We need a hot-swap carrier for the 2.5-inch drives in our blade server. A technician in the aisle has to change a drive with the server running, no tools, one hand. A screwdriver is fine for fitting a drive to its carrier. It takes any standard drive (SFF-8201, up to 70.1 wide, 100.45 long and 15 high, M3 side holes). One finger at no more than 5 N should release it, and the grip should then come out to the hand by itself. Plugging or unplugging takes up to 60 N over the last 3.5 mm, but nobody should need more than 25 N.

The bay is fixed. Inside it's 18.4 mm high. The mouth is 76.5 mm wide, 38.0 of that to the right of the drive's middle. The right side has a 1 mm folded edge that will take the plugging force. Its front is flat out to 42 mm from the middle, and behind it the bay is 2 mm wider. The edge's back face is 107.2 mm ahead of the seated drive's connector end. Two status LEDs sit on the backplane, 36.4 mm left of the middle, 4.4 and 8.8 mm above the floor and 1.6 mm behind the drive; people must see both from the front. The drive gives off 10 W, and with 20 Pa across the carrier I'd like the air to warm by 15 °C at most. For shielding, no vent hole over 5 mm, and the front must earth to the bay's roof before the connector touches.

Keep it under 125 mm long and 55 g empty. We'll make 500,000 a year at a middling price: it can't feel cheap, but every operation counts. We're a stamping and moulding shop. Our progressive dies cut, bend and raise small local forms; anything drawn larger needs a press die of its own.

The designer's answer:

**What the bay and the drive leave me**

I measure from the middle of the drive (x), the front face of the carrier's front wall (y, rearward) and the bay's floor (z). A 70.1 mm drive in a 76.5 mm mouth leaves about 3 mm a side for rail, screw heads, guides and, on the left, the path of the lights. Of the 125 mm length the drive takes 100.45, so latch and grip must fit in under 25 mm.

The loads are 60 N at the connector and 25 N from a hand, which may also be applied to a drive that has already bottomed. That second case gives the highest stress.

**Getting 60 N out of a light hand**

A fixed pull handle with a clip is the simplest front, but the hand then supplies all 60 N. A screw would give the force, but it is slow and wants a tool. I choose a lever folded flat across the front, pivoted at the right beside the bay's folded edge, with claws that swing out behind that edge.

The pivot is at x = 34, y = -2.9. The claws' rounded noses turn at 5.0 mm from it and the hand presses about 45 mm away, so the ratio is at least 9:1 and 60 N needs about 6.7 N. The noses bear on the edge from about 52° open; from there to shut they travel 4.3 mm along the carrier. Fully open, at 65°, they reach x = 37.7 and pass the mouth at 38.0. On opening, the lever's heel pushes on the front of the same edge at a lever of 6.9 mm at most: 60 × 6.9 / 45 = 9 N, over about 4.4 mm.

If someone leans on the lever with 25 N while the drive is bottomed, each claw sees up to about 120 N, acting 1.3 mm from a neck 1.4 deep and 4 high. That is about 120 MPa. PC-ABS would break there; die-cast zinc, which yields at about 220 MPa, holds even if the notch adds a third. The pivot rivet is in doubt: some 130 N at the middle of each knuckle, 2.5 mm from the ear, bends its 2 mm shank to about 410 MPa, more than soft C10C steel stands. It needs a stronger steel or a thicker shank, and then a test. An all-zinc lever would add mass where nothing is loaded, so the zinc frame is little more than two 1 mm plates, a post, a web and the claws, and a PC-ABS body snaps between the plates to form the grille and grip.

**Release**

The latch needs a short press and must not open when the lever is pulled. A sliding hook would be one piece fewer, but a pull on it would turn straight into friction under the finger. I use an acetal rocker whose hook lies straight ahead of its pin, so the pull passes through the pin. The button moves 2.4 mm. The hook overlaps the lever's lip by 1.2 mm and lets go at about 1.7 mm. The spring, 0.5 wire with six active coils, has a rate of 0.69 N/mm and is fitted 3.0 mm short of its free length, so it gives 2.1 N at rest and 3.7 N fully pressed.

The button is 11.2 × 11.4 and would cock in a shallow frame. A stem from its back runs in a collar on the front wall, so it is guided at both ends. A torsion spring on the pivot throws the lever out; I estimate 13 N·mm shut and about 5 still left at 65°.

**Steel, and why the two rails differ**

A moulded tray would need a separate shield, so the structure is 0.8 mm cold-rolled HC340LA strip, close to S355 in strength, zinc plated. Front wall, top shelf, two pivot ears and right rail come off one progressive die. The right rail is a plain strip 8.5 mm deep, deeper at the front, where it backs the lower ear and stops the claws.

The left rail can't be so plain. The light path needs a channel beside the drive, yet the sheet must lie against the drive at the screws. That means a recess 1.85 mm deep with sloped walls, which our progressive dies can't draw. So the left rail is its own pressing. It laps behind the wall, sits on two half-sheared pegs and is spot welded before plating.

The rails stand 70.3 apart. The holes are 76.6 apart and 4.3 across under a 5.5 countersink for undercut M3 heads, leaving a 0.2 land in the sheet. The drive lies base up, 0.3 mm under the shelf, and a 15 mm drive still clears the floor by 0.7.

**Lights without a circuit**

LEDs in the carrier would need contacts and a board. Two clear PC guides in one moulding carry the backplane's light along the left rail's channel instead. They are joined only by three bridges 1.4 mm long, so that little light crosses. A clear PC face with smoked lacquer on its front takes the light through two tapering legs.

**Air against shielding**

Twenty hexagonal vents, 3.8 across flats and 4.4 across corners, sit behind three windows in the lever. They open 250 mm², about a fifth of the front. The button and lights take the left third and the pivot the right end, so I can't add many more.

For earthing, fingers cut from the shelf itself would be useless: at 0.8 mm they are 1,000 times as stiff as at 0.08 mm. A separate strip of 0.08 stainless spring steel has nine arches standing 2.1 mm over the shelf. The roof is 1.6 above the shelf, so each is pressed by 0.5.

**Making it at 500,000 a year**

The sheet-steel pieces are stamped, with the right rail's screw holes drilled afterwards because the front one lies close to a bend. Housing, button, catch, lights and lever body are injection moulded, with draft and even walls, though the light guides' sides have no draft in the model yet. The lever frame is hot-chamber cast, tumbled and satin nickel plated; its pivot bores are 2.25 on a 2.0 rivet to leave room for plating and mismatch. Pin and rivet are cold headed. No joint uses a screw. The two springs are wound to our drawing; drive and M3 screws come with the server.

**Order of assembly**

1. Weld the left rail to the frame, plate both, and stake the finger strip on the shelf.
2. Stake the light guides into the left rail.
3. Snap the lever body into its frame and add the label.
4. Bond the indicator face into the housing, add button and catch from behind, press in the pin and seat the button spring.
5. Hook the lever into the catch, bring both to the wall and heat-stake the housing's three studs from behind.
6. Push in the wound lever spring, then the rivet, and set its tail.

**Check against the brief**

- Drive fit: met, 70.3 clear for 70.1 wide, 100.9 behind the stud heads for 100.45 long, and 15.7 above the floor for 15 high.
- Bay: met. The carrier stands 17.3 high over the rivet's head, in 18.4. Mouth clearance is 0.6 left and 0.3 right with the lever open. Shut, the claws reach 1.6 past the edge's inner end, within the 2 mm that the bay gives there.
- Length: met, 112.8 of 125 over the button's ring and the light guides. Mass: met, about 45 g of 55.
- No tools: met. One hand: to be tested, as it relies on the lever springing out.
- Release force: to be tested. The spring takes 3.7 N at full travel, and friction adds to it, most of all when the press is off the button's middle. Above 5 N it needs a softer spring.
- Grip comes out by itself: friction to be tested. With the drive plugged in, the spring can open the lever only to about 15°, some 13 mm at its tip, where the heels meet the bay's edge.
- Travel of 3.5 mm: met, 4.3 in and 4.4 out.
- Hand force of 25 N: to be tested. The connector takes 6.7 N and the catch's ramp an estimated 9 N. If friction there rose towards 0.5, the ramp alone could take 23 N and the target would be missed; the hook would then have to get a slimmer ramp.
- Vent holes: met, 4.4 at the widest against 5.
- Earth before connector: met, the arches meet the roof some 15 mm before the drive is home. Their recovery is to be tested.
- Both lights visible: the paths are unobstructed; brightness to be tested.
- Air: missed. I estimate 0.4 l/s at 20 Pa, and 10 W / (1.2 × 1,005 × 0.0004) gives 21 °C. Reaching 15 °C needs about 40 Pa.
- Price: not costed; pieces and operations must be priced before release. Whether it feels cheap is to be judged on a sample.

Two more weak spots stay open. A bare rail bends for good at an estimated 4 N sideways on its end, until a drive is screwed in; it needs a raised bead, or a spacer in the drive's place until then. And only the top seam has fingers; the bay is fixed, so whether it closes the lower one must be checked with the buyer before release. If it doesn't, that seam needs a strip too.

**Too little air for 10 W**

This one is for the buyer, as the front has no room for many more vents: can the server put about 40 Pa across the carrier, or may the air warm by 21 °C? The model that follows still misses the 15 °C, and its release waits for the answer and for a flow test with a 15 mm drive fitted, as 40 Pa would only just do on my estimated flow.

design.py (build123d, millimetres) builds the pieces and their assembly, and ends with product, the parts list, where each made piece names the folder of its shop programs. Its other words: bodies: what moves as one, the first standing still; joins: how the copies of a body hold; joints: a tree, each at 0 in the pose drawn; after: joints that move first; holds_by: the pair that keeps a setting, or hand, or load; flexible: thin and springy; stops: copies that meet at the end of a range; loops: pins that close a linkage; springs: their two ends; order: each copy with the way it comes from, and how far; show: about six seconds of the product at work; stands: false if it is held, hung or bolted down; mounted: what a wall, door or bench holds; set: formed after fitting; along: threaded on before the wire is fixed; part_of: the larger machine; yearly: how many are made in a year; spec: the ratings, loads, sizes and flows of such a product; tools: tool points with their payload.

FILE: design.py
"""Hot-swap carrier for a 2.5-inch drive in a blade server."""

from math import asin, atan2, cos, degrees, hypot, pi, radians, sin, tan

from build123d import *

# Datum: x = 0 is the middle of the drive, y = 0 the face of the front wall, z = 0 the underside of the bezel.

CUT, KEEP = Mode.SUBTRACT, Mode.INTERSECT
HEIGHT, FRONT = 16.8, -9.4
MID = HEIGHT / 2
DRAFT, PLAY, SLIP, CORNER = 0.5, 0.2, 0.1, 0.4
SHEET, BEND = 0.8, 0.65
KNEE = BEND + SHEET

# Seat of an SFF-8201 2.5-inch drive, base up: 70.1 wide at most, M3 side holes 14 and 90.6 from its connector end, 3 from its base
BAY, RAIL_END, RAIL_TOP = 70.3 / 2, 102.5, 16.2
DRIVE_GAP = 0.3  # the holes sit this much lower, so that the drive's base clears the shelf
SCREW_YS, SCREW_Z = (RAIL_END - 90.6, RAIL_END - 14), HEIGHT - SHEET - DRIVE_GAP - 3
SCREW_HOLE, SCREW_SINK = 4.3, 5.5  # an undercut M3 flat head of 5.5 lies flush; the hole is wide enough to leave a land

# Finger strip, about its middle
FINGERS, FINGER_PITCH, FINGER_WIDE, FINGER_AT = 9, 6.15, 3.5, (0.8, 9.7)
STRIP, FINGER_SPAN, FINGER_RISE, FOLD_R = 0.08, 12.2, 18, 0.35
ARCH_R = 3  # hard strip keeps no wide curve, so each arch is three bends of this radius
BASE_HALF, HEEL, TOE = 4.7, 0.1, 0.5
FINGER_XS = [(i - (FINGERS - 1) / 2) * FINGER_PITCH for i in range(FINGERS)]
FOLD_Y = FINGER_SPAN / 2 - FOLD_R - STRIP
FLANK = (FOLD_Y - (ARCH_R - FOLD_R) * sin(radians(FINGER_RISE))) / (cos(radians(FINGER_RISE)) + cos(radians(FINGER_RISE / 3)))
TENON, TENON_HIGH, TENON_HEAD = 1.8, 0.45, 2.3  # pegs half-sheared from the frame, and their width when staked flat
STRIP_TENONS = [(way * i * FINGER_PITCH, y) for way in (-1, 1) for i, y in ((3.5, -1.2), (1.5, 2.8))]

# Frame: front wall, shelf, pivot ears and right rail in one stamping
WALL_XS, WALL_FOOT, WALL_TOP = (-36.2, BAY - BEND), 0.5, HEIGHT - KNEE
SHELF_XS, SHELF_DEPTH, SHELF_CORNER, SHELF_ROOT = (-34.2, 29.9), 16.1, 2.5, 29.4
SHELF = [(SHELF_XS[0], KNEE), *[(x, SHELF_DEPTH, SHELF_CORNER) for x in SHELF_XS], (SHELF_XS[1], 2.7), (SHELF_ROOT, KNEE)]
SLIT, SLIT_ZS, SLIT_R = 0.9, (WALL_FOOT + KNEE + SHEET / 2, WALL_TOP - SHEET / 2), 0.4
PIVOT, EAR_FRONT = (34, -2.9), -5.3
EAR_LEFTS = (26.2, SHELF_ROOT + SLIT)  # the lower ear's wide root takes a hand's push on the open lever
EARS = [[(WALL_XS[1], -BEND), (36.4, -BEND, 1), (37.7, -1.7, 0.6), (35.4, EAR_FRONT, 2), (32.7, EAR_FRONT, 2), (x, -BEND)] for x in EAR_LEFTS]
GUIDE_YS, GUIDE_OUT, RIGHT_FOOT = (4.2, 21.4), 37.6, 7.7
CHEEK_YS, CHEEK_FOOT = (26, 32), WALL_FOOT + KNEE  # the rail is deeper at the front, to back the lower ear and stop both claws
RIGHT_RAIL = [(KNEE, WALL_TOP), (GUIDE_YS[1] + 1, WALL_TOP), (GUIDE_YS[1] + 8, RAIL_TOP),  # the edge falls to the flange's root
              (RAIL_END - 3, RAIL_TOP), (RAIL_END, RAIL_TOP - 0.6, CORNER), (RAIL_END, RIGHT_FOOT, 0.6),
              (CHEEK_YS[1], RIGHT_FOOT, 2), (CHEEK_YS[0], CHEEK_FOOT, 2), (KNEE, CHEEK_FOOT)]
VENT_AF, VENT_PITCH, VENT_FIRST, VENT_COLUMNS = 3.8, 4.7, (-5.9, 7.9), 8
VENTS = [(VENT_FIRST[0] + i * VENT_PITCH * cos(pi / 6), VENT_FIRST[1] + j * VENT_PITCH)
         for i in range(VENT_COLUMNS) for j in ((-1, 0, 1) if i % 2 else (-0.5, 0.5))]
DIMPLE_TOP, DIMPLE_HIGH, DIMPLE_YS = 0.8, 0.35, (3, 14.6)
DIMPLE_XS = [FINGER_AT[0] + (i - FINGERS / 2) * FINGER_PITCH for i in range(0, FINGERS + 1, 3)]
DIMPLES = [*[(x, DIMPLE_YS[0]) for x in DIMPLE_XS], (DIMPLE_XS[0], DIMPLE_YS[1])]
STOPS, STOP_HIGH = [(FINGER_AT[0] + i * FINGER_PITCH, 2.85) for i in (-3, 3)], 0.2
STOP_SIZE = (5, SHEET)  # a rib is one thickness wide at least
COLLAR_D, COLLAR_HIGH = 3.4, 1.4  # it guides the button's stem and centres its spring

# Left rail
RAIL_OUT, TAB_END = -37.8, -21.5  # recess and darts need a press die, so the rail is a piece that laps behind the wall
STEP_ANGLE, DRAW_R, RELIEF = 60, 0.8, 2
RECESS_FRONT, RECESS_FOOT, RECESS_TAIL = 8.1, 9.9, 14.2  # its foot drops with the holes, to take an M3 head of 5.5
RECESS = [(RECESS_FRONT, 2 * HEIGHT), (RECESS_FRONT, RECESS_FOOT, 3.4), (91.8, RECESS_FOOT, 3), (96.5, RECESS_TAIL, 5),
          (RAIL_END + 8, RECESS_TAIL), (RAIL_END + 8, 2 * HEIGHT)]
CHANNEL_YS, CHANNEL_FOOT, HEAD_NOTCH = (7.5, 96), 1.5, (98.3, 10.5)
FLANGE_YS, FLANGE_TOP = (19.5, 77.5), 15.9
FLANGE_LEAD = [(RAIL_OUT - 0.5, FLANGE_YS[1] - 4), (RAIL_OUT + 1.2, FLANGE_YS[1] + 0.5), (RAIL_OUT - 0.5, FLANGE_YS[1] + 0.5)]
SIGHT_YS, SIGHT_LONG, SIGHT_ZS = (36.5, 77), 4.5, (8, 10.6)
PEG_YS, PEG_Z, PEG_HOLE, PEG_SINK = (16, 57), 5.5, 1.5, 2.3
LIGHT_ZS, PORT_HIGH, PORT_END, PORT_BACK = (MID - 4.2, MID + 4.2), 1.8, -34.6, 2.1
DART_ZS, DART_R, DART_DEEP = (2, 14.6), 0.6, 0.3

# Light pipe
PIPE_END, PIPE_HEAD, CUP_R, CUP_DEEP = RAIL_END + 0.6, 0.6, 2, 0.5
PIPE_THICK, PIPE_ZS, PIPE_SPLIT = 1.7, (2.8, 7.9), 1.3
BRIDGE_YS, BRIDGE = (*PEG_YS, 86), 1.4  # too short for light to cross from guide to guide
TIP_LEFT, TIP_Y, TIP_HIGH, TIP_TAPER = -36.55, 1.9, 1.4, 10

# Button housing, indicator face and button
HOUSING_LEFT, HOUSING_TIP, HOUSING_EDGE, SPLIT_ANGLE, SEAM = -37.9, -11.1, (0.5, 0.3), 35, 0.35
RIM, POCKET, WELL_LEFT = 1.1, 1.2, -31.5
LAMP_XS, LAMP_CHAMFER, LAMP_GAP = (-36.8, -32.5), 1, 0.15
BUTTON_X, BUTTON_SIZE, BUTTON_CORNER, EDGE, RING, RING_HIGH = -24.7, (11.2, 11.4), 0.8, 0.25, (5.6, 4.2), 0.3
WALL, THIN_WALL, ROOM_XS, LEAD_IN = 1.5, 1.2, (-30.65, -17.7), 0.5
LEG_RIGHT, LEG_HIGH = -33.6, 1.9  # the light's legs at their roots
TRAVEL, SHOULDER_Y, STEM_DS, STEM_END = 2.4, -6.2, (COLLAR_D - PLAY, 1.3), -0.6
STUDS, STUD_D, STUD_HEAD = [(-31.6, MID), (-13.6, MID - 4.9), (-13.6, MID + 4.9)], 1.6, (2.8, SHEET)
TAB_TENONS = [(BUTTON_X, MID + way * 4.6) for way in (-1, 1)]  # they locate the left rail's lap for welding
COIL_D, COIL_WIRE, COIL_FITTED, COIL_FREE = 5.6, 0.5, -FRONT - THIN_WALL, 11.2

# Catch, about its pin
PIN_AT, PIN_MOUTH = (-15.2, -1.9), 2
PIN_D, PIN_ZS, PIN_SEAT, PIN_KNURL = 1.5, (1, 12.8, 15.2), 1.75, 1.8
CATCH_HIGH, CATCH_HUB, KNOB_AT, KNOB_D, HOOK_Y, HOOK_BITE = 7.6, 1.6, (-4.2, -2.7), 1.7, -3.4, 1.2
HOOK = [(-0.9, 0), (-0.9, HOOK_Y), (HOOK_BITE / 2, HOOK_Y), (HOOK_BITE / 2, -3.7), (0.2, -4.5), (-0.4, -5), (-1.1, -5), (-2.2, -3.4)]
NECK = [(-2.3, -2.3), (KNOB_AT[0], KNOB_AT[1] - 0.55), (KNOB_AT[0], KNOB_AT[1] + 0.55), (-2.3, -1.3), (-1.1, 0.8)]
CATCH_SWING = degrees(atan2(-KNOB_AT[1], -KNOB_AT[0]) + asin((KNOB_AT[1] + TRAVEL) / hypot(*KNOB_AT)))

# Lever
PLATE, LEVER_BACK, LEVER_RIGHT, OPEN = 1, -0.3, 38.6, 65
PLATE_HEEL = [(LEVER_RIGHT - 0.7, FRONT, 0.6), (LEVER_RIGHT, FRONT + 0.7, 0.6), (36.9, -6.3, 0.8), (32.3, -5.5, 3)]
PLATE_ENDS, PLATE_STEP = (24.6, 29.3), (19.7, -7.2)  # where the plates leave the ears, and where the lower one steps back under the body
PLATE_RAMP = (0.6, 0.5)  # the lower plate's rear edge rides up on the bay's floor
MARKS, MARK_D, MARK_DEEP = [(-10.8, -5.3), (28.4, -5.3)], 3.4, 0.15
LIP_Y, LIP_HIGH, LIP_RIGHT, FACE_Y, FACE_RIGHT = -9.2, 0.9, 37.4, -8.3, 36.4
WINDOW_XS, WINDOW_ZS, SIDE, RIB, RIB_YS = (-10.4, 24.1), (PLATE + WALL, HEIGHT - PLATE - WALL), 1, 1.2, (-6, -2.3)
BODY_ZS = (PLATE + SLIP / 2, HEIGHT - PLATE - SLIP / 2)
LABEL_X, LABEL_SIZE, LABEL_CORNER, LABEL_CHAMFER, LABEL_DEEP, FILM = 30.4, 10, 0.8, 1.6, 0.3, 0.2
LATCH_Y = PIN_AT[1] + HOOK_Y + SLIP  # the face that the hook holds
LATCH_THICK, LATCH_RAMP, LATCH_LEAD, SIDE_GAP = 1.4, (0.75, 1.1), 1.3, 0.1
POST_RIGHT, POST_BACK = WINDOW_XS[0] - SIDE - SIDE_GAP, -2.1
ARM_X, ARM_HIGH, ARM_SLIT = WINDOW_XS[1] + 3.1, 7, 1.1  # the snap arms; ARM_X is the right one's outer face
WEB_XS, WEB_FRONT = (ARM_X + SIDE_GAP, 34.5), LATCH_Y - 1.3
KNUCKLE_R, KNUCKLE_GAP, KNUCKLE_ZS = 2.5, 6, (WALL_FOOT + SHEET + 0.05, HEIGHT - SHEET - 0.4)
KNUCKLE_PLAY = 0.25  # the bores run on the rivet as cast and plated
CLAW = [(0, -2.4), (2.2, -2), (3.7, -1.2, 0.8), (5.05, -2, 0.5), (5.7, -0.6, 0.5), (4.6, 0.3), (0, 0.3)]  # a hook, about the pivot
BARB, BARB_Y, BARB_HIGH = 0.65, POST_BACK + PLAY, 5
RIVET_HEAD = (4, 0.5)
RIVET_D, RIVET_END, TAIL_D = 2, 1.5, 2.6
WIRE, WIRE_R, WIRE_TURNS, WIRE_PITCH, LEG = 0.5, 1.6, 8, 0.6, 4.5


def about(middle, size):
    return middle - size / 2, middle + size / 2


def across(y):
    """A plane with the axes x and z; it extrudes toward the front."""
    return Plane.XZ.offset(-y)


def split(y, seam=0):
    """A point of the slanted seam between the housing and the lever."""
    return HOUSING_TIP + seam + y * tan(radians(SPLIT_ANGLE)), y


def panel(us, vs, r=0, mode=Mode.ADD):
    """Sketches a rectangle between two pairs of limits."""
    with Locations((sum(us) / 2, sum(vs) / 2)):
        size = us[1] - us[0], vs[1] - vs[0]
        RectangleRounded(*size, r, mode=mode) if r else Rectangle(*size, mode=mode)


def outline(corners, mode=Mode.ADD):
    """Sketches a face from its corners (u, v), or (u, v, radius) where one is rounded."""
    with BuildSketch(mode=Mode.PRIVATE) as sketch:
        Polygon(*[c[:2] for c in corners])
        for u, v, r in (c for c in corners if len(c) == 3):
            fillet(sketch.vertices().sort_by_distance((u, v, 0))[0], r)
    add(sketch.sketch, mode=mode)


def knee(centre, way):
    """Sketches the section of a right-angle bend, in the quadrant that way points to."""
    with Locations(centre):
        Circle(KNEE)
        Circle(BEND, mode=CUT)
    panel(*[sorted((c, c + w * 2 * KNEE)) for c, w in zip(centre, way)], mode=KEEP)


def countersinks(x, ys, z, hole, sink):
    with Locations(*[Plane((x, y, z), z_dir=(x, 0, 0)) for y in ys]):
        CounterSinkHole(hole / 2, sink / 2, 2 * SHEET, 90)


def make_frame(staked=True):
    with BuildPart() as frame:
        with BuildSketch(across(SHEET)):  # front wall
            panel(WALL_XS, (CHEEK_FOOT, WALL_TOP))
            panel((WALL_XS[0], EAR_LEFTS[0]), (WALL_FOOT, WALL_TOP))
            for x, zs in zip(EAR_LEFTS, ((-1, SLIT_ZS[0]), (SLIT_ZS[1], HEIGHT))):  # reliefs beside the ears
                panel((x - SLIT, x), zs, SLIT_R, CUT)
            for z in LIGHT_ZS:
                panel((RAIL_OUT, PORT_END), about(z, PORT_HIGH), mode=CUT)
            with Locations(VENTS):
                RegularPolygon(VENT_AF / 2, 6, major_radius=False, mode=CUT)
            with Locations(STUDS):
                Circle((STUD_D + PLAY) / 2, mode=CUT)
        extrude(amount=SHEET)
        for d, mode in ((COLLAR_D + SHEET, Mode.ADD), (COLLAR_D, CUT)):  # collar for the button
            with BuildSketch(across(SHEET)), Locations((BUTTON_X, MID)):
                Circle(d / 2)
            extrude(amount=SHEET + COLLAR_HIGH, mode=mode)
        for y, mode in ((SHEET, Mode.ADD), (0, CUT)):  # tenons for the left rail
            with BuildSketch(across(y)), Locations(TAB_TENONS):
                Circle(TENON / 2)
            extrude(amount=-TENON_HIGH, mode=mode)

        with BuildSketch(Plane.YZ.offset(SHELF_XS[0])):  # shelf
            knee((KNEE, WALL_TOP), (-1, 1))
        extrude(amount=SHELF_ROOT - SHELF_XS[0])
        with BuildSketch(Plane.XY.offset(HEIGHT)):
            outline(SHELF)
        extrude(amount=-SHEET)
        for z, high, mode in ((HEIGHT, STRIP if staked else TENON_HIGH, Mode.ADD), (HEIGHT - SHEET, TENON_HIGH, CUT)):  # tenons for the finger strip
            with BuildSketch(Plane.XY.offset(z)), Locations(FINGER_AT), Locations(STRIP_TENONS):
                Circle(TENON / 2)
            extrude(amount=high, mode=mode)
        if staked:
            with BuildSketch(Plane.XY.offset(HEIGHT + STRIP)), Locations(FINGER_AT), Locations(STRIP_TENONS):
                Circle(TENON_HEAD / 2)
            extrude(amount=(TENON_HIGH - STRIP) * (TENON / TENON_HEAD) ** 2)
        for z, mode in ((HEIGHT, Mode.ADD), (HEIGHT - SHEET, CUT)):  # dimples and stops round the finger strip
            with BuildSketch(Plane.XY.offset(z)), Locations(DIMPLES):
                Circle(DIMPLE_TOP / 2 + DIMPLE_HIGH)
            extrude(amount=DIMPLE_HIGH, taper=45, mode=mode)
            with BuildSketch(Plane.XY.offset(z)), Locations(STOPS):
                Rectangle(*[size + 2 * STOP_HIGH for size in STOP_SIZE])
            extrude(amount=STOP_HIGH, taper=45, mode=mode)

        for ear, left, (z, way, pin) in zip(EARS, EAR_LEFTS, ((WALL_FOOT, -1, RIVET_END), (HEIGHT, 1, RIVET_D))):  # pivot ears
            with BuildSketch(Plane.YZ.offset(left)):
                knee((-BEND, z - way * KNEE), (1, way))
            extrude(amount=WALL_XS[1] - left)
            with BuildSketch(Plane.XY.offset(z)):
                outline(ear)
                with Locations(PIVOT):
                    Circle((pin + SLIP) / 2, mode=CUT)
            extrude(amount=-way * SHEET)

        with BuildSketch(Plane.XY.offset(CHEEK_FOOT)):  # right rail
            knee((WALL_XS[1], KNEE), (1, -1))
        extrude(amount=WALL_TOP - CHEEK_FOOT)
        with BuildSketch(Plane.YZ.offset(BAY)):
            outline(RIGHT_RAIL)
        extrude(amount=SHEET)
        with BuildSketch(across(GUIDE_YS[1])):  # its guide flange
            knee((BAY + KNEE, WALL_TOP), (-1, 1))
            panel((BAY + KNEE, GUIDE_OUT), (HEIGHT - SHEET, HEIGHT))
        extrude(amount=GUIDE_YS[1] - GUIDE_YS[0])
        countersinks(BAY + SHEET, SCREW_YS, SCREW_Z, SCREW_HOLE, SCREW_SINK)
    return frame.part


FORM_BOX = (TAB_END + 2, RAIL_END + 3, (-2, HEIGHT + 2))
TAB_HOLES = [(STUDS[0], STUD_HEAD[0]), ((BUTTON_X, MID), COLLAR_D + 2 * PLAY), *[(at, TENON + SLIP) for at in TAB_TENONS]]
RAIL_SINKS = [(-BAY - SHEET, SCREW_YS, SCREW_Z, SCREW_HOLE, SCREW_SINK), (RAIL_OUT, PEG_YS, PEG_Z, PEG_HOLE, PEG_SINK)]


def rail_form(skin):
    """All that lies on the drive's side of the untrimmed left rail, grown outward by skin."""
    right, end, (bottom, top) = FORM_BOX
    web, floor, tab = RAIL_OUT + SHEET - skin, -BAY - skin, 2 * SHEET - skin
    foot, flange, run_out = CHANNEL_FOOT + SHEET - skin, FLANGE_TOP - skin, (RELIEF - SHEET) / 2 + skin
    convex, concave, lean = DRAW_R + skin, DRAW_R + SHEET - skin, 90 - STEP_ANGLE
    with BuildPart() as form:
        with BuildSketch(Plane.XY.offset(bottom)):  # web and tab
            outline([(web, tab, convex), (right, tab), (right, end), (web, end)])
        extrude(amount=top - bottom)
        with BuildSketch(Plane.YZ.offset(web)):  # recess for the screw heads
            outline(RECESS)
            offset(amount=(floor - web) * tan(radians(lean)) + (SHEET - skin) * tan(radians(STEP_ANGLE / 2)), kind=Kind.INTERSECTION)
        extrude(amount=floor - web, taper=lean, mode=CUT)
        for level, r in ((0, convex), (-1, concave)):
            slope = form.faces().filter_by(lambda f: abs(f.normal_at().X + cos(radians(STEP_ANGLE))) < 1e-3)
            fillet(slope.edges().group_by(Axis.X, tol_digits=3)[level], r)
        with BuildSketch(across(end)):  # foot of the channel
            panel((RAIL_OUT - 1, right), (bottom, foot + convex))
            outline([(web, foot, convex), (0, foot), (0, MID), (web, MID)], CUT)
        extrude(amount=end - CHANNEL_YS[0] + run_out + SHEET - 2 * skin, mode=CUT)
        with BuildSketch(across(FLANGE_YS[1] + run_out)):  # guide flange
            panel((RAIL_OUT - 1 - skin, floor), (flange - concave, top))
            outline([(floor, flange, concave), (floor, MID), (RAIL_OUT - 3, MID), (RAIL_OUT - 3, flange)], CUT)
        extrude(amount=FLANGE_YS[1] - FLANGE_YS[0] + 2 * run_out)
        with Locations(*[Plane((web + convex, tab + convex, z), x_dir=(-1, -1, 0), z_dir=(1, -1, 0)) for z in DART_ZS]):  # darts in the corner
            with Locations((DRAW_R + SHEET - DART_DEEP + DART_R, 0)):
                Cylinder(DART_R + SHEET - skin, 6 * SHEET, mode=CUT)
    return form.part


def make_left_rail():
    low, high, r = CHANNEL_FOOT + SHEET + DRAW_R, FLANGE_TOP - SHEET - DRAW_R, 0.6  # where foot and flange begin
    (c0, c1), (f0, f1), step = CHANNEL_YS, FLANGE_YS, RECESS_FRONT - 1
    with BuildPart() as rail:
        add(rail_form(SHEET))
        add(rail_form(0), mode=CUT)
        with BuildSketch(Plane.YZ.offset(TAB_END)):  # trimmed outline, with a relief at each end of foot and flange
            outline([(0, WALL_FOOT), (c0 - RELIEF, WALL_FOOT, RELIEF), (c0 - RELIEF, low, r), (c0, low, r), (c0, 0), (c1, 0), (c1, CHANNEL_FOOT),
                     (HEAD_NOTCH[0], low), (*HEAD_NOTCH, CORNER), (RAIL_END, HEAD_NOTCH[1], r), (RAIL_END, RAIL_TOP, r),
                     (f1 + RELIEF, RAIL_TOP, r), (f1 + RELIEF, high, r), (f1, high, r), (f1, HEIGHT), (f0, HEIGHT), (f0, high, r),
                     (f0 - RELIEF, high, r), (f0 - RELIEF, RAIL_TOP, r), (step, RAIL_TOP, r / 2), (step, WALL_TOP, r / 2), (0, WALL_TOP)])
            for y in SIGHT_YS:
                panel(about(y, SIGHT_LONG), SIGHT_ZS, CORNER, CUT)
                panel(about(y, SIGHT_LONG), (0, low), CORNER, CUT)
        extrude(amount=RAIL_OUT - TAB_END, mode=KEEP)
        with BuildSketch():  # the foot ends flush with the drive's seat
            panel((-BAY, 0), (c0 - RELIEF, RAIL_END))
        extrude(amount=HEIGHT, mode=CUT)
        with BuildSketch(Plane.XY.offset(high)):  # lead-in for the bay's guide
            outline(FLANGE_LEAD)
        extrude(amount=HEIGHT - high, mode=CUT)
        with BuildSketch(across(PORT_BACK)):  # ports for the lights; holes for a stud's flush head, the button's stem and the tenons
            for z in LIGHT_ZS:
                panel((RAIL_OUT - 1, PORT_END), about(z, PORT_HIGH))
            for at, d in TAB_HOLES:
                with Locations(at):
                    Circle(d / 2)
        extrude(amount=PORT_BACK, mode=CUT)
        for row in RAIL_SINKS:
            countersinks(*row)
    return rail.part

def make_light_pipe(staked=True):
    """Two guides, apart from end to end but for three short bridges."""
    side, (low, high), slot = Plane.YZ.offset(RAIL_OUT + SHEET), PIPE_ZS, about(PEG_Z, PIPE_SPLIT)
    head_y, head_top = HEAD_NOTCH[0] + PLAY, HEAD_NOTCH[1] - PLAY
    (a0, a1), (b0, b1), gap = *[about(z, TIP_HIGH) for z in LIGHT_ZS], about((low + head_top) / 2, PIPE_SPLIT)
    heads = (low, gap[0]), (gap[1], head_top)
    peg, head, deep = (PEG_HOLE - PLAY) / 2, (PEG_SINK - SLIP) / 2, (PEG_SINK - PEG_HOLE) / 2
    with BuildPart() as pipe:
        with BuildSketch(side):
            outline([(TIP_Y, a0), (14, low), (PIPE_END, low), (PIPE_END, gap[0]), (head_y, gap[0]), (92, slot[0]), (14, slot[0]), (TIP_Y, a1)])
            outline([(TIP_Y, b0), (4, b0, 4), (8.3, slot[1], 6), (92, slot[1]), (head_y, gap[1]), (PIPE_END, gap[1]), (PIPE_END, head_top),
                     (97.3, head_top, 4), (91.5, high, 6), (8.9, high, 4.5), (4.7, b1, 5.4), (TIP_Y, b1)])
            for y in BRIDGE_YS:
                panel(about(y, BRIDGE), slot)
        extrude(amount=PIPE_THICK)
        with BuildSketch():  # the tips taper to face the indicator's legs
            Polygon((RAIL_OUT + SHEET, TIP_Y), (TIP_LEFT, TIP_Y), (RAIL_OUT + SHEET, TIP_Y + TIP_TAPER))
        extrude(amount=HEIGHT, mode=CUT)
        with BuildSketch(side):
            for zs in heads:
                panel((head_y, PIPE_END), zs)
        extrude(amount=-PIPE_HEAD)
        with BuildSketch(side), Locations([(PIPE_END + CUP_R - CUP_DEEP, sum(zs) / 2) for zs in heads]):  # a cup for each of the backplane's LEDs
            Circle(CUP_R)
        extrude(amount=PIPE_THICK, both=True, mode=CUT)
        with BuildSketch(side), Locations([(y, PEG_Z) for y in PEG_YS]):  # pegs, heat-staked into the rail's countersinks
            Circle(peg)
        extrude(amount=-SHEET - (0 if staked else deep * (head ** 2 + head * peg - 2 * peg ** 2) / 3 / peg ** 2))
        if staked:
            with BuildSketch(Plane.YZ.offset(RAIL_OUT)), Locations([(y, PEG_Z) for y in PEG_YS]):
                Circle(head)
            extrude(amount=deep, taper=45)
    return pipe.part


def make_finger_strip():
    """Nine arches, folded forward from the rear of a flat base so that they can't snag; their toes slide on the shelf."""
    with BuildPart() as strip:
        with BuildSketch(Plane.YZ):
            for skin, mode in ((STRIP, Mode.ADD), (0, CUT)):
                with BuildLine():
                    base = Line((0, STRIP - skin), (FOLD_Y, STRIP - skin))
                    up = JernArc(base @ 1, base % 1, FOLD_R + skin, 90)
                    heel = PolarLine(up @ 1, HEEL, 90)
                    over = JernArc(heel @ 1, heel % 1, FOLD_R + skin, 90 - FINGER_RISE)
                    flank = PolarLine(over @ 1, FLANK, 180 - FINGER_RISE)
                    haunch = JernArc(flank @ 1, flank % 1, ARCH_R + skin, FINGER_RISE * 2 / 3)
                    back = PolarLine(haunch @ 1, FLANK, 180 - FINGER_RISE / 3)
                    JernArc(back @ 1, back % 1, ARCH_R + skin, FINGER_RISE / 3)
                    mirror(about=Plane.YZ)
                make_face(mode=mode)
            panel((TOE - FOLD_Y, -BASE_HALF), (0, STRIP), mode=CUT)
        extrude(amount=FINGER_XS[-1] + FINGER_WIDE / 2, both=True)
        with BuildSketch(*[Plane.YZ.offset(x + FINGER_WIDE / 2) for x in FINGER_XS[:-1]]):  # gaps between the fingers
            Rectangle(2 * FINGER_SPAN, FINGER_SPAN)
            panel((-BASE_HALF, BASE_HALF), (0, STRIP), mode=CUT)
        extrude(amount=FINGER_PITCH - FINGER_WIDE, mode=CUT)
        with BuildSketch(), Locations(STRIP_TENONS):
            Circle((TENON + SLIP) / 2)
        extrude(amount=STRIP, mode=CUT)
    return strip.part


def lamp_corners(gap=0):
    left, right, low, high = LAMP_XS[0] + gap, LAMP_XS[1] - gap, RIM + gap, HEIGHT - RIM - gap
    return [(left, low, EDGE), (right - LAMP_CHAMFER, low), (right, low + LAMP_CHAMFER), (right, high, EDGE), (left, high, EDGE)]


def housing_rooms():
    """The hollows that open to the rear."""
    with BuildPart() as rooms:
        with BuildSketch(across(0)):  # a cell for each light
            for zs in ((WALL, MID - THIN_WALL / 2), (MID + THIN_WALL / 2, HEIGHT - WALL)):
                panel((LAMP_XS[0], LAMP_XS[1] - SLIP), zs, CORNER)
        extrude(amount=-FRONT - POCKET - 1, taper=DRAFT)
        with BuildSketch(across(0)):  # button
            panel(ROOM_XS, (WALL, HEIGHT - WALL), CORNER)
        extrude(amount=-SHOULDER_Y, taper=DRAFT)
        with BuildSketch(across(0)):  # catch
            panel((BUTTON_X, HOUSING_TIP + 1), about(MID, CATCH_HIGH + 2 * PLAY))
        extrude(amount=-FRONT - 1.8, taper=DRAFT)
    return rooms.part


def pin_hole():
    with BuildPart() as hole:
        for d, z in ((PIN_D + SLIP, 0), (PIN_SEAT, PIN_ZS[1]), (PIN_MOUTH, PIN_ZS[2])):
            with BuildSketch(Plane.XY.offset(z)), Locations(PIN_AT):
                Circle(d / 2)
            extrude(amount=HEIGHT - z)
    return hole.part


def make_button_housing(staked=True):
    opening = [size + 1.4 * PLAY for size in BUTTON_SIZE]
    with BuildPart() as housing:
        with BuildSketch(across(0)):
            panel((HOUSING_LEFT, 0), (0, HEIGHT), CORNER)
        extrude(amount=-FRONT, taper=DRAFT)
        chamfer(housing.faces().sort_by(Axis.Y)[0].edges(), *HOUSING_EDGE)
        for plane, edge in ((Plane.XY, (HOUSING_LEFT, 0)), (Plane.YZ, (0, 0))):  # the left and lower rear edges lead into the bay
            with BuildSketch(plane), Locations(edge):
                RegularPolygon(LEAD_IN, 4)
            extrude(amount=-HOUSING_LEFT, both=True, mode=CUT)
        with BuildSketch():  # the seam with the lever; its tip is blunted
            Polygon((split(-CORNER)[0], 0), split(-CORNER - 0.1), split(FRONT), (1, FRONT), (1, 0))
        extrude(amount=HEIGHT, mode=CUT)
        with BuildSketch(across(FRONT)):  # seat of the indicator face, well round the button
            outline(lamp_corners())
            panel((WELL_LEFT, BUTTON_X + BUTTON_SIZE[0] / 2 + PLAY), (RIM, HEIGHT - RIM), CORNER)
        extrude(amount=-POCKET, mode=CUT)
        with BuildSketch(across(SHOULDER_Y)):  # openings for the button and the light's legs
            with Locations((BUTTON_X, MID)):
                RectangleRounded(*opening, BUTTON_CORNER)
            for z in LIGHT_ZS:
                panel((LAMP_XS[0], LEG_RIGHT + LAMP_GAP), about(z, LEG_HIGH + PLAY))
        extrude(amount=SHOULDER_Y - FRONT, mode=CUT)
        add([housing_rooms(), pin_hole()], mode=CUT)
        with BuildSketch(across(0)), Locations(STUDS):  # studs, heat-staked behind the front wall
            Circle(STUD_D / 2)
        extrude(amount=-SHEET - (0 if staked else STUD_HEAD[1] * (STUD_HEAD[0] / STUD_D) ** 2))
        if staked:
            with BuildSketch(across(SHEET)), Locations(STUDS):
                Circle(STUD_HEAD[0] / 2)
            extrude(amount=-STUD_HEAD[1])
    return housing.part


def make_indicator_face():
    """Clear, with a thin smoked lacquer on its front alone, in which the symbols are etched."""
    left, seat = LAMP_XS[0] + LAMP_GAP, FRONT + POCKET
    with BuildPart() as face:
        with BuildSketch(across(seat)):
            outline(lamp_corners(LAMP_GAP))
        extrude(amount=POCKET - 0.1)
        for z in LIGHT_ZS:  # legs that take the light from the pipe's tips
            with BuildSketch(across(seat)):
                panel((left, LEG_RIGHT), about(z, LEG_HIGH))
            with BuildSketch(across(TIP_Y - PLAY)):
                panel((TIP_LEFT, -BAY), about(z, TIP_HIGH + SLIP))
            loft()
    return face.part


def button_slot():
    """The slot in which the catch's knob runs."""
    with BuildPart() as slot:
        with BuildSketch(Plane.YZ.offset(BUTTON_SIZE[0] / 2 - THIN_WALL - 0.1)):
            panel(about(PIN_AT[1] + KNOB_AT[1], KNOB_D + PLAY), about(0, CATCH_HIGH + 2 * PLAY), EDGE)
        extrude(amount=2 * BUTTON_SIZE[0])
    return slot.part


def make_button():
    """Its origin lies on the front wall, behind the middle of its face."""
    width, height = BUTTON_SIZE
    with BuildPart() as button:
        with BuildSketch(across(-TRAVEL)):
            RectangleRounded(width, height, BUTTON_CORNER)
        extrude(amount=-FRONT - TRAVEL, taper=DRAFT)
        fillet(button.faces().sort_by(Axis.Y)[0].edges(), EDGE)
        with BuildSketch(across(-TRAVEL)), GridLocations(width / 2, 0, 2, 1):  # shoulders
            Rectangle(THIN_WALL, HEIGHT - 2 * WALL - 3 * PLAY)
        extrude(amount=-SHOULDER_Y - TRAVEL, taper=DRAFT)
        with BuildSketch(across(-TRAVEL)):
            RectangleRounded(width - 2 * THIN_WALL, height - 2 * THIN_WALL, CORNER)
        extrude(amount=COIL_FITTED - TRAVEL, taper=DRAFT, mode=CUT)
        with BuildSketch(across(FRONT)):  # raised ring
            Circle(RING[0] / 2)
            Circle(RING[1] / 2, mode=CUT)
        extrude(amount=RING_HIGH)
        for d, taper, mode in ((STEM_DS[0], -DRAFT, Mode.ADD), (STEM_DS[1], DRAFT, CUT)):  # a stem runs in the wall's collar, so that the button can't cock
            with BuildSketch(across(STEM_END)):
                Circle(d / 2)
            extrude(amount=COIL_FITTED + STEM_END, taper=taper, mode=mode)
        chamfer(button.faces().sort_by(Axis.Y)[-1].outer_wire().edges(), PLAY)
        add(button_slot(), mode=CUT)
    return button.part


def make_button_spring():
    with BuildPart() as spring:
        with BuildSketch():  # the coil is drawn as a tube
            Circle(COIL_D / 2)
            Circle(COIL_D / 2 - COIL_WIRE, mode=CUT)
        extrude(amount=COIL_FITTED)
    return spring.part


def make_catch():
    """A rocker. Its hook lies straight in front of its pin, so that a pull on the lever can't turn it, and has a ramp for closing."""
    with BuildPart() as catch:
        with BuildSketch():
            Polygon(*HOOK, *NECK)
        extrude(amount=CATCH_HIGH / 2, taper=DRAFT)
        for at, r in (((0, 0), CATCH_HUB), (KNOB_AT, KNOB_D / 2)):
            with BuildSketch(), Locations(at):
                Circle(r)
            extrude(amount=CATCH_HIGH / 2, taper=DRAFT)
        mirror(about=Plane.XY)
        Hole((PIN_D + PLAY) / 2)
    return catch.part


def pin_profile():
    """Radius and height."""
    (tip, neck, top), shank, head = PIN_ZS, PIN_D / 2, PIN_KNURL / 2  # only the crests of the head's straight knurl bite; it is drawn plain
    return [(0, tip), (shank - PLAY, tip), (shank, tip + 2 * PLAY), (shank, neck), (head, neck), (head, top - PLAY), (head - PLAY, top), (0, top)]


def make_catch_pin():
    with BuildPart() as pin:
        with BuildSketch(Plane.XZ):
            Polygon(*pin_profile())
        revolve(axis=Axis.Z)
    return pin.part


PLATE_FRONTS = [(*split(PLATE_STEP[1], SEAM), CORNER), (*PLATE_STEP, CORNER), (PLATE_STEP[0], FRONT, CORNER)], [(*split(FRONT, SEAM), CORNER)]
PLATE_PLANS = [[*front, *PLATE_HEEL, (x, LEVER_BACK, 0.5), split(LEVER_BACK, SEAM)] for front, x in zip(PLATE_FRONTS, PLATE_ENDS)]  # lower, upper


def lever_room(reach):
    """The room between the lever's plates; its draft opens to front and rear from the latch face."""
    fall = reach * tan(radians(DRAFT))
    floor = [(LATCH_Y - reach, PLATE - fall), (LATCH_Y, PLATE), (LATCH_Y + reach, PLATE - fall)]
    with BuildPart() as room:
        with BuildSketch(Plane.YZ):
            Polygon(*floor, *[(y, HEIGHT - z) for y, z in reversed(floor)])
        extrude(amount=LEVER_RIGHT + reach, both=True)
    return room.part


def ear_recesses():
    with BuildPart() as recesses:
        for z, way, plan, x in zip(KNUCKLE_ZS, (-1, 1), PLATE_PLANS, PLATE_ENDS):
            with BuildSketch(Plane.XY.offset(z)):
                panel((x + 1, LEVER_RIGHT + 2), (WEB_FRONT, 0))
                outline(plan, CUT)
            extrude(amount=way * 2 * PLATE)
    return recesses.part


def make_lever_frame():
    """Closing, its claws' noses bear flat behind the bay's edge and draw the drive 4 in; opening, the plates' heels push it 4 out."""
    (px, py), tip, lip_back = PIVOT, PIN_AT[0] - HOOK_BITE / 2, LATCH_Y + LATCH_THICK
    with BuildPart() as lever:
        for z, plan in zip((0, MID), PLATE_PLANS):  # two plates
            with BuildSketch(Plane.XY.offset(z)):
                outline(plan)
            extrude(amount=MID)
        add(lever_room(-FRONT), mode=CUT)
        for face in lever.faces().sort_by(Axis.Z)[0], lever.faces().sort_by(Axis.Z)[-1]:
            fillet(face.edges(), EDGE)
        with BuildSketch(Plane.YZ):
            Polygon((LEVER_BACK - PLATE_RAMP[0], 0), (LEVER_BACK, 0), (LEVER_BACK, PLATE_RAMP[1]))
        extrude(amount=LEVER_RIGHT, both=True, mode=CUT)
        with BuildSketch(Plane.XY.offset(MID)):  # a post and a web join the plates
            Polygon(split(LATCH_Y, SEAM + SLIP), (POST_RIGHT, LATCH_Y), (POST_RIGHT, POST_BACK), split(POST_BACK, SEAM + SLIP))
            outline([(WEB_XS[0], WEB_FRONT), (WEB_XS[1], WEB_FRONT), (WEB_XS[1], LATCH_Y), (WEB_XS[0] + THIN_WALL, LATCH_Y, CORNER),
                     (WEB_XS[0] + THIN_WALL, POST_BACK), (WEB_XS[0], POST_BACK)])
        extrude(amount=MID - PLATE / 2, both=True)
        with BuildSketch(Plane.XY.offset(MID)):  # lip for the catch
            Polygon((tip, LATCH_Y), (POST_RIGHT, LATCH_Y), (POST_RIGHT, lip_back), (tip + LATCH_RAMP[0], lip_back), (tip, lip_back - LATCH_RAMP[1]))
        extrude(amount=CATCH_HIGH / 2, both=True)
        with BuildSketch(across(LATCH_Y)), Locations([(tip, z) for z in about(MID, CATCH_HIGH)]):  # its corners lead a drooping lever into the housing's slot
            RegularPolygon(LATCH_LEAD, 4)
        extrude(amount=-LATCH_THICK, mode=CUT)
        for way in (1, -1):  # knuckles and cam claws
            with BuildSketch(Plane.XY.offset(MID + way * KNUCKLE_GAP / 2)):
                Polygon((px - KNUCKLE_R - 0.5, WEB_FRONT), (WEB_XS[1], WEB_FRONT), (px + KNUCKLE_R, py), (px - KNUCKLE_R, py))
                outline([(px + x, py + y, *r) for x, y, *r in CLAW])
                with Locations(PIVOT):
                    Circle(KNUCKLE_R)
                with Locations(Pos(PIVOT) * Rot(0, 0, -OPEN) * Pos(WALL_XS[1] - px, KNEE - py)):  # open, their backs seat on the right rail's bend
                    Circle(KNEE, mode=CUT)
            extrude(amount=way * (HEIGHT - KNUCKLE_GAP - PLATE) / 2)
        add(ear_recesses(), mode=CUT)
        with Locations(PIVOT):
            Hole((RIVET_D + KNUCKLE_PLAY) / 2)
        with BuildSketch(Plane.XY, Plane.XY.offset(HEIGHT - MARK_DEEP)), Locations(MARKS):  # ejector seats
            Circle(MARK_D / 2)
        extrude(amount=MARK_DEEP, mode=CUT)
    return lever.part


def label_corners(gap=0):
    half, r = LABEL_SIZE / 2 - gap, LABEL_CORNER - gap
    return [(LABEL_CHAMFER - half, -half), (half, -half, r), (half, half, r), (-half, half, r), (-half, LABEL_CHAMFER - half)]


def body_front():
    """The channel between the lever body's lips, its window as far as the ribs' ends, and the label's recess."""
    with BuildPart() as front:
        with BuildSketch(Plane.YZ):
            Polygon((LIP_Y, PLATE + LIP_HIGH), *[(FACE_Y, z) for z in WINDOW_ZS], (LIP_Y, HEIGHT - PLATE - LIP_HIGH))
        extrude(amount=LEVER_RIGHT, both=True)
        with BuildSketch(across(FACE_Y)):
            panel(WINDOW_XS, WINDOW_ZS, EDGE)
        extrude(amount=FACE_Y - RIB_YS[1], taper=DRAFT)
        with BuildSketch(across(FACE_Y)), Locations((LABEL_X, MID)):
            outline(label_corners())
        extrude(amount=-LABEL_DEEP)
    return front.part


def make_lever_body():
    left, right, back = WINDOW_XS[0] - SIDE, WINDOW_XS[1] + SIDE, FACE_Y + SIDE + SLIP
    lean, middle = 0.05, Plane.XY.offset(MID)  # the side walls' draft
    with BuildPart() as body:
        with BuildSketch(across(LIP_Y)):
            panel((RAIL_OUT, LEVER_RIGHT), BODY_ZS)
        extrude(amount=LIP_Y - LEVER_BACK, taper=DRAFT)
        with BuildSketch():  # plan: it seats against the frame's post and web
            Polygon((split(LIP_Y + CORNER, SEAM)[0], LIP_Y), (LIP_RIGHT, LIP_Y), (LIP_RIGHT, LIP_Y + CORNER), (FACE_RIGHT, FACE_Y),
                    (FACE_RIGHT - EDGE, WEB_FRONT), (right + lean, WEB_FRONT), (right - lean, LEVER_BACK), split(LEVER_BACK, SEAM),
                    (left + lean, LEVER_BACK - 0.8), (left - lean, LATCH_Y), split(LATCH_Y, SEAM), split(LIP_Y + CORNER, SEAM))
        extrude(amount=HEIGHT, mode=KEEP)
        with BuildSketch(middle):  # cored out behind both end panels
            outline([(left - lean, LATCH_Y), (left - 2 * lean, back, CORNER), (RAIL_OUT, back - LABEL_DEEP), (RAIL_OUT, LATCH_Y)])
            Polygon((right + lean, WEB_FRONT), (right + 2 * lean, back + PLAY), (LEVER_RIGHT, back + SLIP), (LEVER_RIGHT, WEB_FRONT))
        extrude(amount=MID - WINDOW_ZS[0], both=True, mode=CUT)
        add(body_front(), mode=CUT)
        with BuildSketch(across(RIB_YS[1])):
            panel(WINDOW_XS, WINDOW_ZS, EDGE)
        extrude(amount=RIB_YS[1], mode=CUT)
        with BuildSketch(middle):  # two ribs part the window in three
            for i in (1, 2):
                x0, x1 = about(WINDOW_XS[0] + i * (WINDOW_XS[1] - WINDOW_XS[0]) / 3, RIB)
                outline([(x0, RIB_YS[0], CORNER), (x1, RIB_YS[0], CORNER), (x1 + 2 * lean, RIB_YS[1]), (x0 - 2 * lean, RIB_YS[1])])
        extrude(amount=MID - PLATE - WALL / 2, both=True)
        with BuildSketch(across(LEVER_BACK)):  # two slits free a snap arm in the left wall
            for z in about(MID, ARM_HIGH + ARM_SLIT):
                panel((left - BARB, WINDOW_XS[0] + PLAY), about(z, ARM_SLIT))
        extrude(amount=LEVER_BACK - FACE_Y - SIDE, taper=DRAFT, mode=CUT)
        with BuildSketch(across(back)):  # another stands behind the label
            panel((ARM_X - SIDE, ARM_X), about(MID, ARM_HIGH))
        extrude(amount=back - LEVER_BACK, taper=DRAFT)
        with BuildSketch(middle):  # their barbs catch behind the post and the web
            for x, way in ((left, -1), (ARM_X, 1)):
                root, point = x - way * SIDE / 2, x + way * BARB
                Polygon((root, BARB_Y), (point, BARB_Y), (point, BARB_Y + PLAY), (root, LEVER_BACK - lean))
        extrude(amount=BARB_HIGH / 2, both=True)
    return body.part


def make_label():
    with BuildPart() as label:
        with BuildSketch():
            outline(label_corners(PLAY))
        extrude(amount=FILM)
    return label.part


def rivet_profile(staked=True):
    """Radius and height: the shoulder seats on the lower ear, so that setting can't pinch the lever."""
    head, shank, tenon, shoulder, top = RIVET_HEAD[0] / 2, RIVET_D / 2, RIVET_END / 2, WALL_FOOT + SHEET, HEIGHT + RIVET_HEAD[1]
    end = WALL_FOOT - WALL_FOOT * (TAIL_D / RIVET_END) ** 2
    tail = [(0, 0), (TAIL_D / 2, 0), (TAIL_D / 2, WALL_FOOT), (tenon, WALL_FOOT)] if staked else [(0, end), (tenon, end)]
    return [*tail, (tenon, shoulder), (shank, shoulder), (shank, HEIGHT), (head, HEIGHT), (head, top - PLAY), (head - PLAY, top), (0, top)]


def make_pivot_rivet(staked=True):
    with BuildPart() as rivet:
        with BuildSketch(Plane.XZ):
            Polygon(*rivet_profile(staked))
        revolve(axis=Axis.Z)
    return rivet.part


# The lever spring's legs spread until their tips touch the front wall and the lever's web
SPREAD = [degrees(asin((reach - WIRE / 2) / hypot(LEG, WIRE_R)) - atan2(WIRE_R, LEG)) for reach in (-PIVOT[1], PIVOT[1] - LATCH_Y)]
WIRE_WRAP = 360 * WIRE_TURNS + 180 - sum(SPREAD)


def lever_spring_path():
    """From the tip on the lever's web, round the rivet, to the tip on the front wall."""
    high = WIRE_PITCH * WIRE_WRAP / 360
    coil = Pos(0, 0, -high / 2) * Rot(0, 0, SPREAD[1] - 90) * Edge.make_helix(WIRE_PITCH, high, WIRE_R)
    first, last = (Vector((coil % end).X, (coil % end).Y).normalized() * LEG for end in (0, 1))
    return Wire([Edge.make_spline([coil @ 0 - first, coil @ 0], [first, coil % 0]), coil, Edge.make_spline([coil @ 1, coil @ 1 + last], [coil % 1, last])])


def make_lever_spring():
    path = lever_spring_path()
    with BuildPart() as spring:
        with BuildSketch(Plane(path @ 0, z_dir=path % 0)):
            Circle(WIRE / 2)
        sweep(path=path)
    return spring.part

if __name__ == "__main__":
    assembly = Compound(children=[
        Location((0, 0, 0)) * make_frame(),  # Frame-1
        Location((0, 0, 0)) * make_left_rail(),  # Left rail-1
        Location((0, 0, 0)) * make_light_pipe(),  # Light pipe-1
        Location((*FINGER_AT, HEIGHT)) * make_finger_strip(),  # Finger strip-1
        Location((0, 0, 0)) * make_button_housing(),  # Button housing-1
        Location((0, 0, 0)) * make_indicator_face(),  # Indicator face-1
        Location((BUTTON_X, 0, MID)) * make_button(),  # Button-1
        Location((BUTTON_X, 0, MID), (90, 0, 0)) * make_button_spring(),  # Button spring-1
        Location((*PIN_AT, MID)) * make_catch(),  # Catch-1
        Location((*PIN_AT, 0)) * make_catch_pin(),  # Catch pin-1
        Location((0, 0, 0)) * make_lever_frame(),  # Lever frame-1
        Location((0, 0, 0)) * make_lever_body(),  # Lever body-1
        Location((LABEL_X, FACE_Y + LABEL_DEEP, MID), (90, 0, 0)) * make_label(),  # Label-1
        Location((*PIVOT, MID)) * make_lever_spring(),  # Lever spring-1
        Location((*PIVOT, 0)) * make_pivot_rivet(),  # Pivot rivet-1
    ])

LEG_TIPS = [list(lever_spring_path() @ end + (*PIVOT, MID)) for end in (0, 1)]
product = {
    "name": "2.5-inch hot-swap drive carrier for blade servers",
    "yearly": 500000,
    "part_of": "blade server", "stands": False, "mounted": ["Frame-1", "Left rail-1"],  # the bay's guides hold both rails
    "pieces": {
        "Frame": {"folder": "frame", "material": "structural steel S355", "finish": "zinc steel", "set": True},
        "Left rail": {"folder": "left_rail", "material": "structural steel S355", "finish": "zinc steel"},
        "Light pipe": {"folder": "light_pipe", "material": "PC", "finish": "clear", "set": True},
        "Finger strip": {"folder": "finger_strip", "material": "stainless spring steel 301", "finish": "polished stainless steel", "flexible": True},
        "Button housing": {"folder": "button_housing", "material": "PC-ABS V0", "finish": "#2e2c2f plastic", "set": True},
        "Indicator face": {"folder": "indicator_face", "material": "PC", "finish": "#3a383b paint"},
        "Button": {"folder": "button", "material": "PC-ABS V0", "finish": "#353336 plastic"},
        "Button spring": {"folder": "button_spring", "material": "stainless steel 304", "finish": "stainless steel"},
        "Catch": {"folder": "catch", "material": "acetal (POM)", "finish": "black plastic"},
        "Catch pin": {"folder": "catch_pin", "material": "cold-heading steel C10C", "finish": "blackened steel"},
        "Lever frame": {"folder": "lever_frame", "material": "zinc", "finish": "satin nickel"},
        "Lever body": {"folder": "lever_body", "material": "PC-ABS V0", "finish": "#2e2c2f plastic"},
        "Label": {"folder": "label", "material": "PC", "finish": "#58565a plastic"},
        "Lever spring": {"folder": "lever_spring", "material": "stainless spring steel 301", "finish": "stainless steel"},
        "Pivot rivet": {"folder": "pivot_rivet", "material": "cold-heading steel C10C", "finish": "zinc steel", "set": True},
    },
    "bodies": {"frame": ["Frame-1"], "button": ["Button-1"], "catch": ["Catch-1"], "lever": ["Lever frame-1", "Lever body-1", "Label-1"]},
    "joins": [
        ["Left rail-1", "Frame-1", "weld"],  # two spot welds between the ports and the tenons, before plating
        ["Frame-1", "Finger strip-1", "stake"],
        ["Light pipe-1", "Left rail-1", "stake"],
        ["Button housing-1", "Frame-1", "stake"],
        ["Indicator face-1", "Button housing-1", "glue"],
        ["Catch pin-1", "Button housing-1", "press"],
        ["Pivot rivet-1", "Frame-1", "stake"],
        ["Lever body-1", "Lever frame-1", "snap"],
        ["Label-1", "Lever body-1", "glue"],  # self-adhesive
    ],
    "joints": [
        {"name": "button", "type": "slide", "on": "frame", "moves": "button", "at": [BUTTON_X, FRONT, MID], "axis": [0, 1, 0], "range": [0, TRAVEL]},
        {"name": "catch", "type": "hinge", "on": "frame", "moves": "catch", "at": [*PIN_AT, MID], "axis": [0, 0, -1], "range": [0, CATCH_SWING]},
        # the lever closes without a press on the button, and goes 0.4 degrees past 0 to meet the wall
        {"name": "lever", "type": "hinge", "on": "frame", "moves": "lever", "at": [*PIVOT, MID], "axis": [0, 0, 1], "range": [0, OPEN],
         "after": {"button": TRAVEL}, "holds_by": ["Catch-1", "Lever frame-1"]},
    ],
    "loops": [{"between": ["button", "catch"], "type": "slot", "at": [PIN_AT[0] + KNOB_AT[0], PIN_AT[1] + KNOB_AT[1], MID], "axis": [0, 0, 1], "along": [1, 0, 0]}],
    "stops": [
        {"joint": "button", "at": 0, "between": ["Button-1", "Button housing-1"]},
        {"joint": "button", "at": TRAVEL, "between": ["Button-1", "Frame-1"]},
        {"joint": "lever", "at": OPEN, "between": ["Lever frame-1", "Frame-1"]},
    ],
    "springs": [
        {"copy": "Button spring-1", "from": ["frame", [BUTTON_X, 0, MID]], "to": ["button", [BUTTON_X, -COIL_FITTED, MID]]},
        {"copy": "Lever spring-1", "from": ["lever", LEG_TIPS[0]], "to": ["frame", LEG_TIPS[1]]},
    ],
    "order": [
        {"put": ["Frame-1"]},
        {"put": ["Left rail-1"], "path": [[0, 0.6, 0], [-20, 0, 0]]},
        {"put": ["Finger strip-1"], "from": [0, 0, 1], "travel": 10},
        {"put": ["Light pipe-1"], "path": [[4, 0, 0], [0, 0, -20]]},
        {"group": "latch", "steps": [{"put": ["Button-1"]}, {"put": ["Catch-1"], "from": [1, 0, 0], "travel": 10}]},
        {"group": "handle", "steps": [
            {"put": ["Lever frame-1"]},
            {"put": ["Lever body-1"], "from": [0, -1, 0], "travel": 15},
            {"put": ["Label-1"], "from": [0, -1, 0], "travel": 10}]},
        {"group": "bezel", "steps": [
            {"put": ["Button housing-1"]},
            {"put": ["Indicator face-1"], "from": [0, -1, 0], "travel": 15},
            {"put": ["@latch"], "from": [0, 1, 0], "travel": 15},
            {"put": ["Catch pin-1"], "from": [0, 0, 1], "travel": 20},
            {"put": ["Button spring-1"], "from": [0, 1, 0], "travel": 15},
            {"put": ["@handle"], "from": [1, 0, 0], "travel": 15}]},
        {"put": ["@bezel"], "from": [0, -1, 0], "travel": 15},
        {"put": ["Lever spring-1"], "from": [1, 0, 0], "travel": 15},  # pushed in wound, from a flat tube, between wall and web, and held there for the rivet
        {"put": ["Pivot rivet-1"], "from": [0, 0, 1], "travel": 25},
    ],
    "show": [
        {"move": {"button": TRAVEL}, "seconds": 0.9},
        {"move": {"lever": OPEN}, "seconds": 1.2},
        {"move": {"button": 0}, "seconds": 0.8},
        {"move": {"lever": 3.3}, "seconds": 1.8},
        {"move": {"lever": 1.8, "button": 1.7}, "seconds": 0.5},  # the lip runs on the hook's ramp, and the catch draws the button in
        {"move": {"lever": 0}, "seconds": 0.3},
        {"move": {"button": 0}, "seconds": 0.5},
    ],
    "spec": {
        "mates": [["Frame-1", "drive 2.5 bay"]],
        "swap": {"pull": [0, -1, 0], "grip": "Lever frame-1", "release": "button", "tools": False},
        "air": {"in": [0, -1, 0], "watts": 10, "rise": 15},  # the drive's heat, carried off by the server's air
        "grams": 45,
        "work": [{"drive": "button", "by": "finger", "out": "catch", "travel": CATCH_SWING}],
        # a hand pushes or pulls at the shut lever's tip; the drive's connector bears on the claws
        "loads": [*[{"on": "Lever frame-1", "newtons": 25, "way": [0, way, 0], "at": [POST_RIGHT, FRONT, HEIGHT - PLATE / 2]} for way in (1, -1)],
                  {"on": "Lever frame-1", "newtons": 60, "way": [0, 1, 0], "at": [PIVOT[0] + CLAW[3][0], PIVOT[1] + CLAW[3][1], MID + KNUCKLE_GAP]}],
    },
}
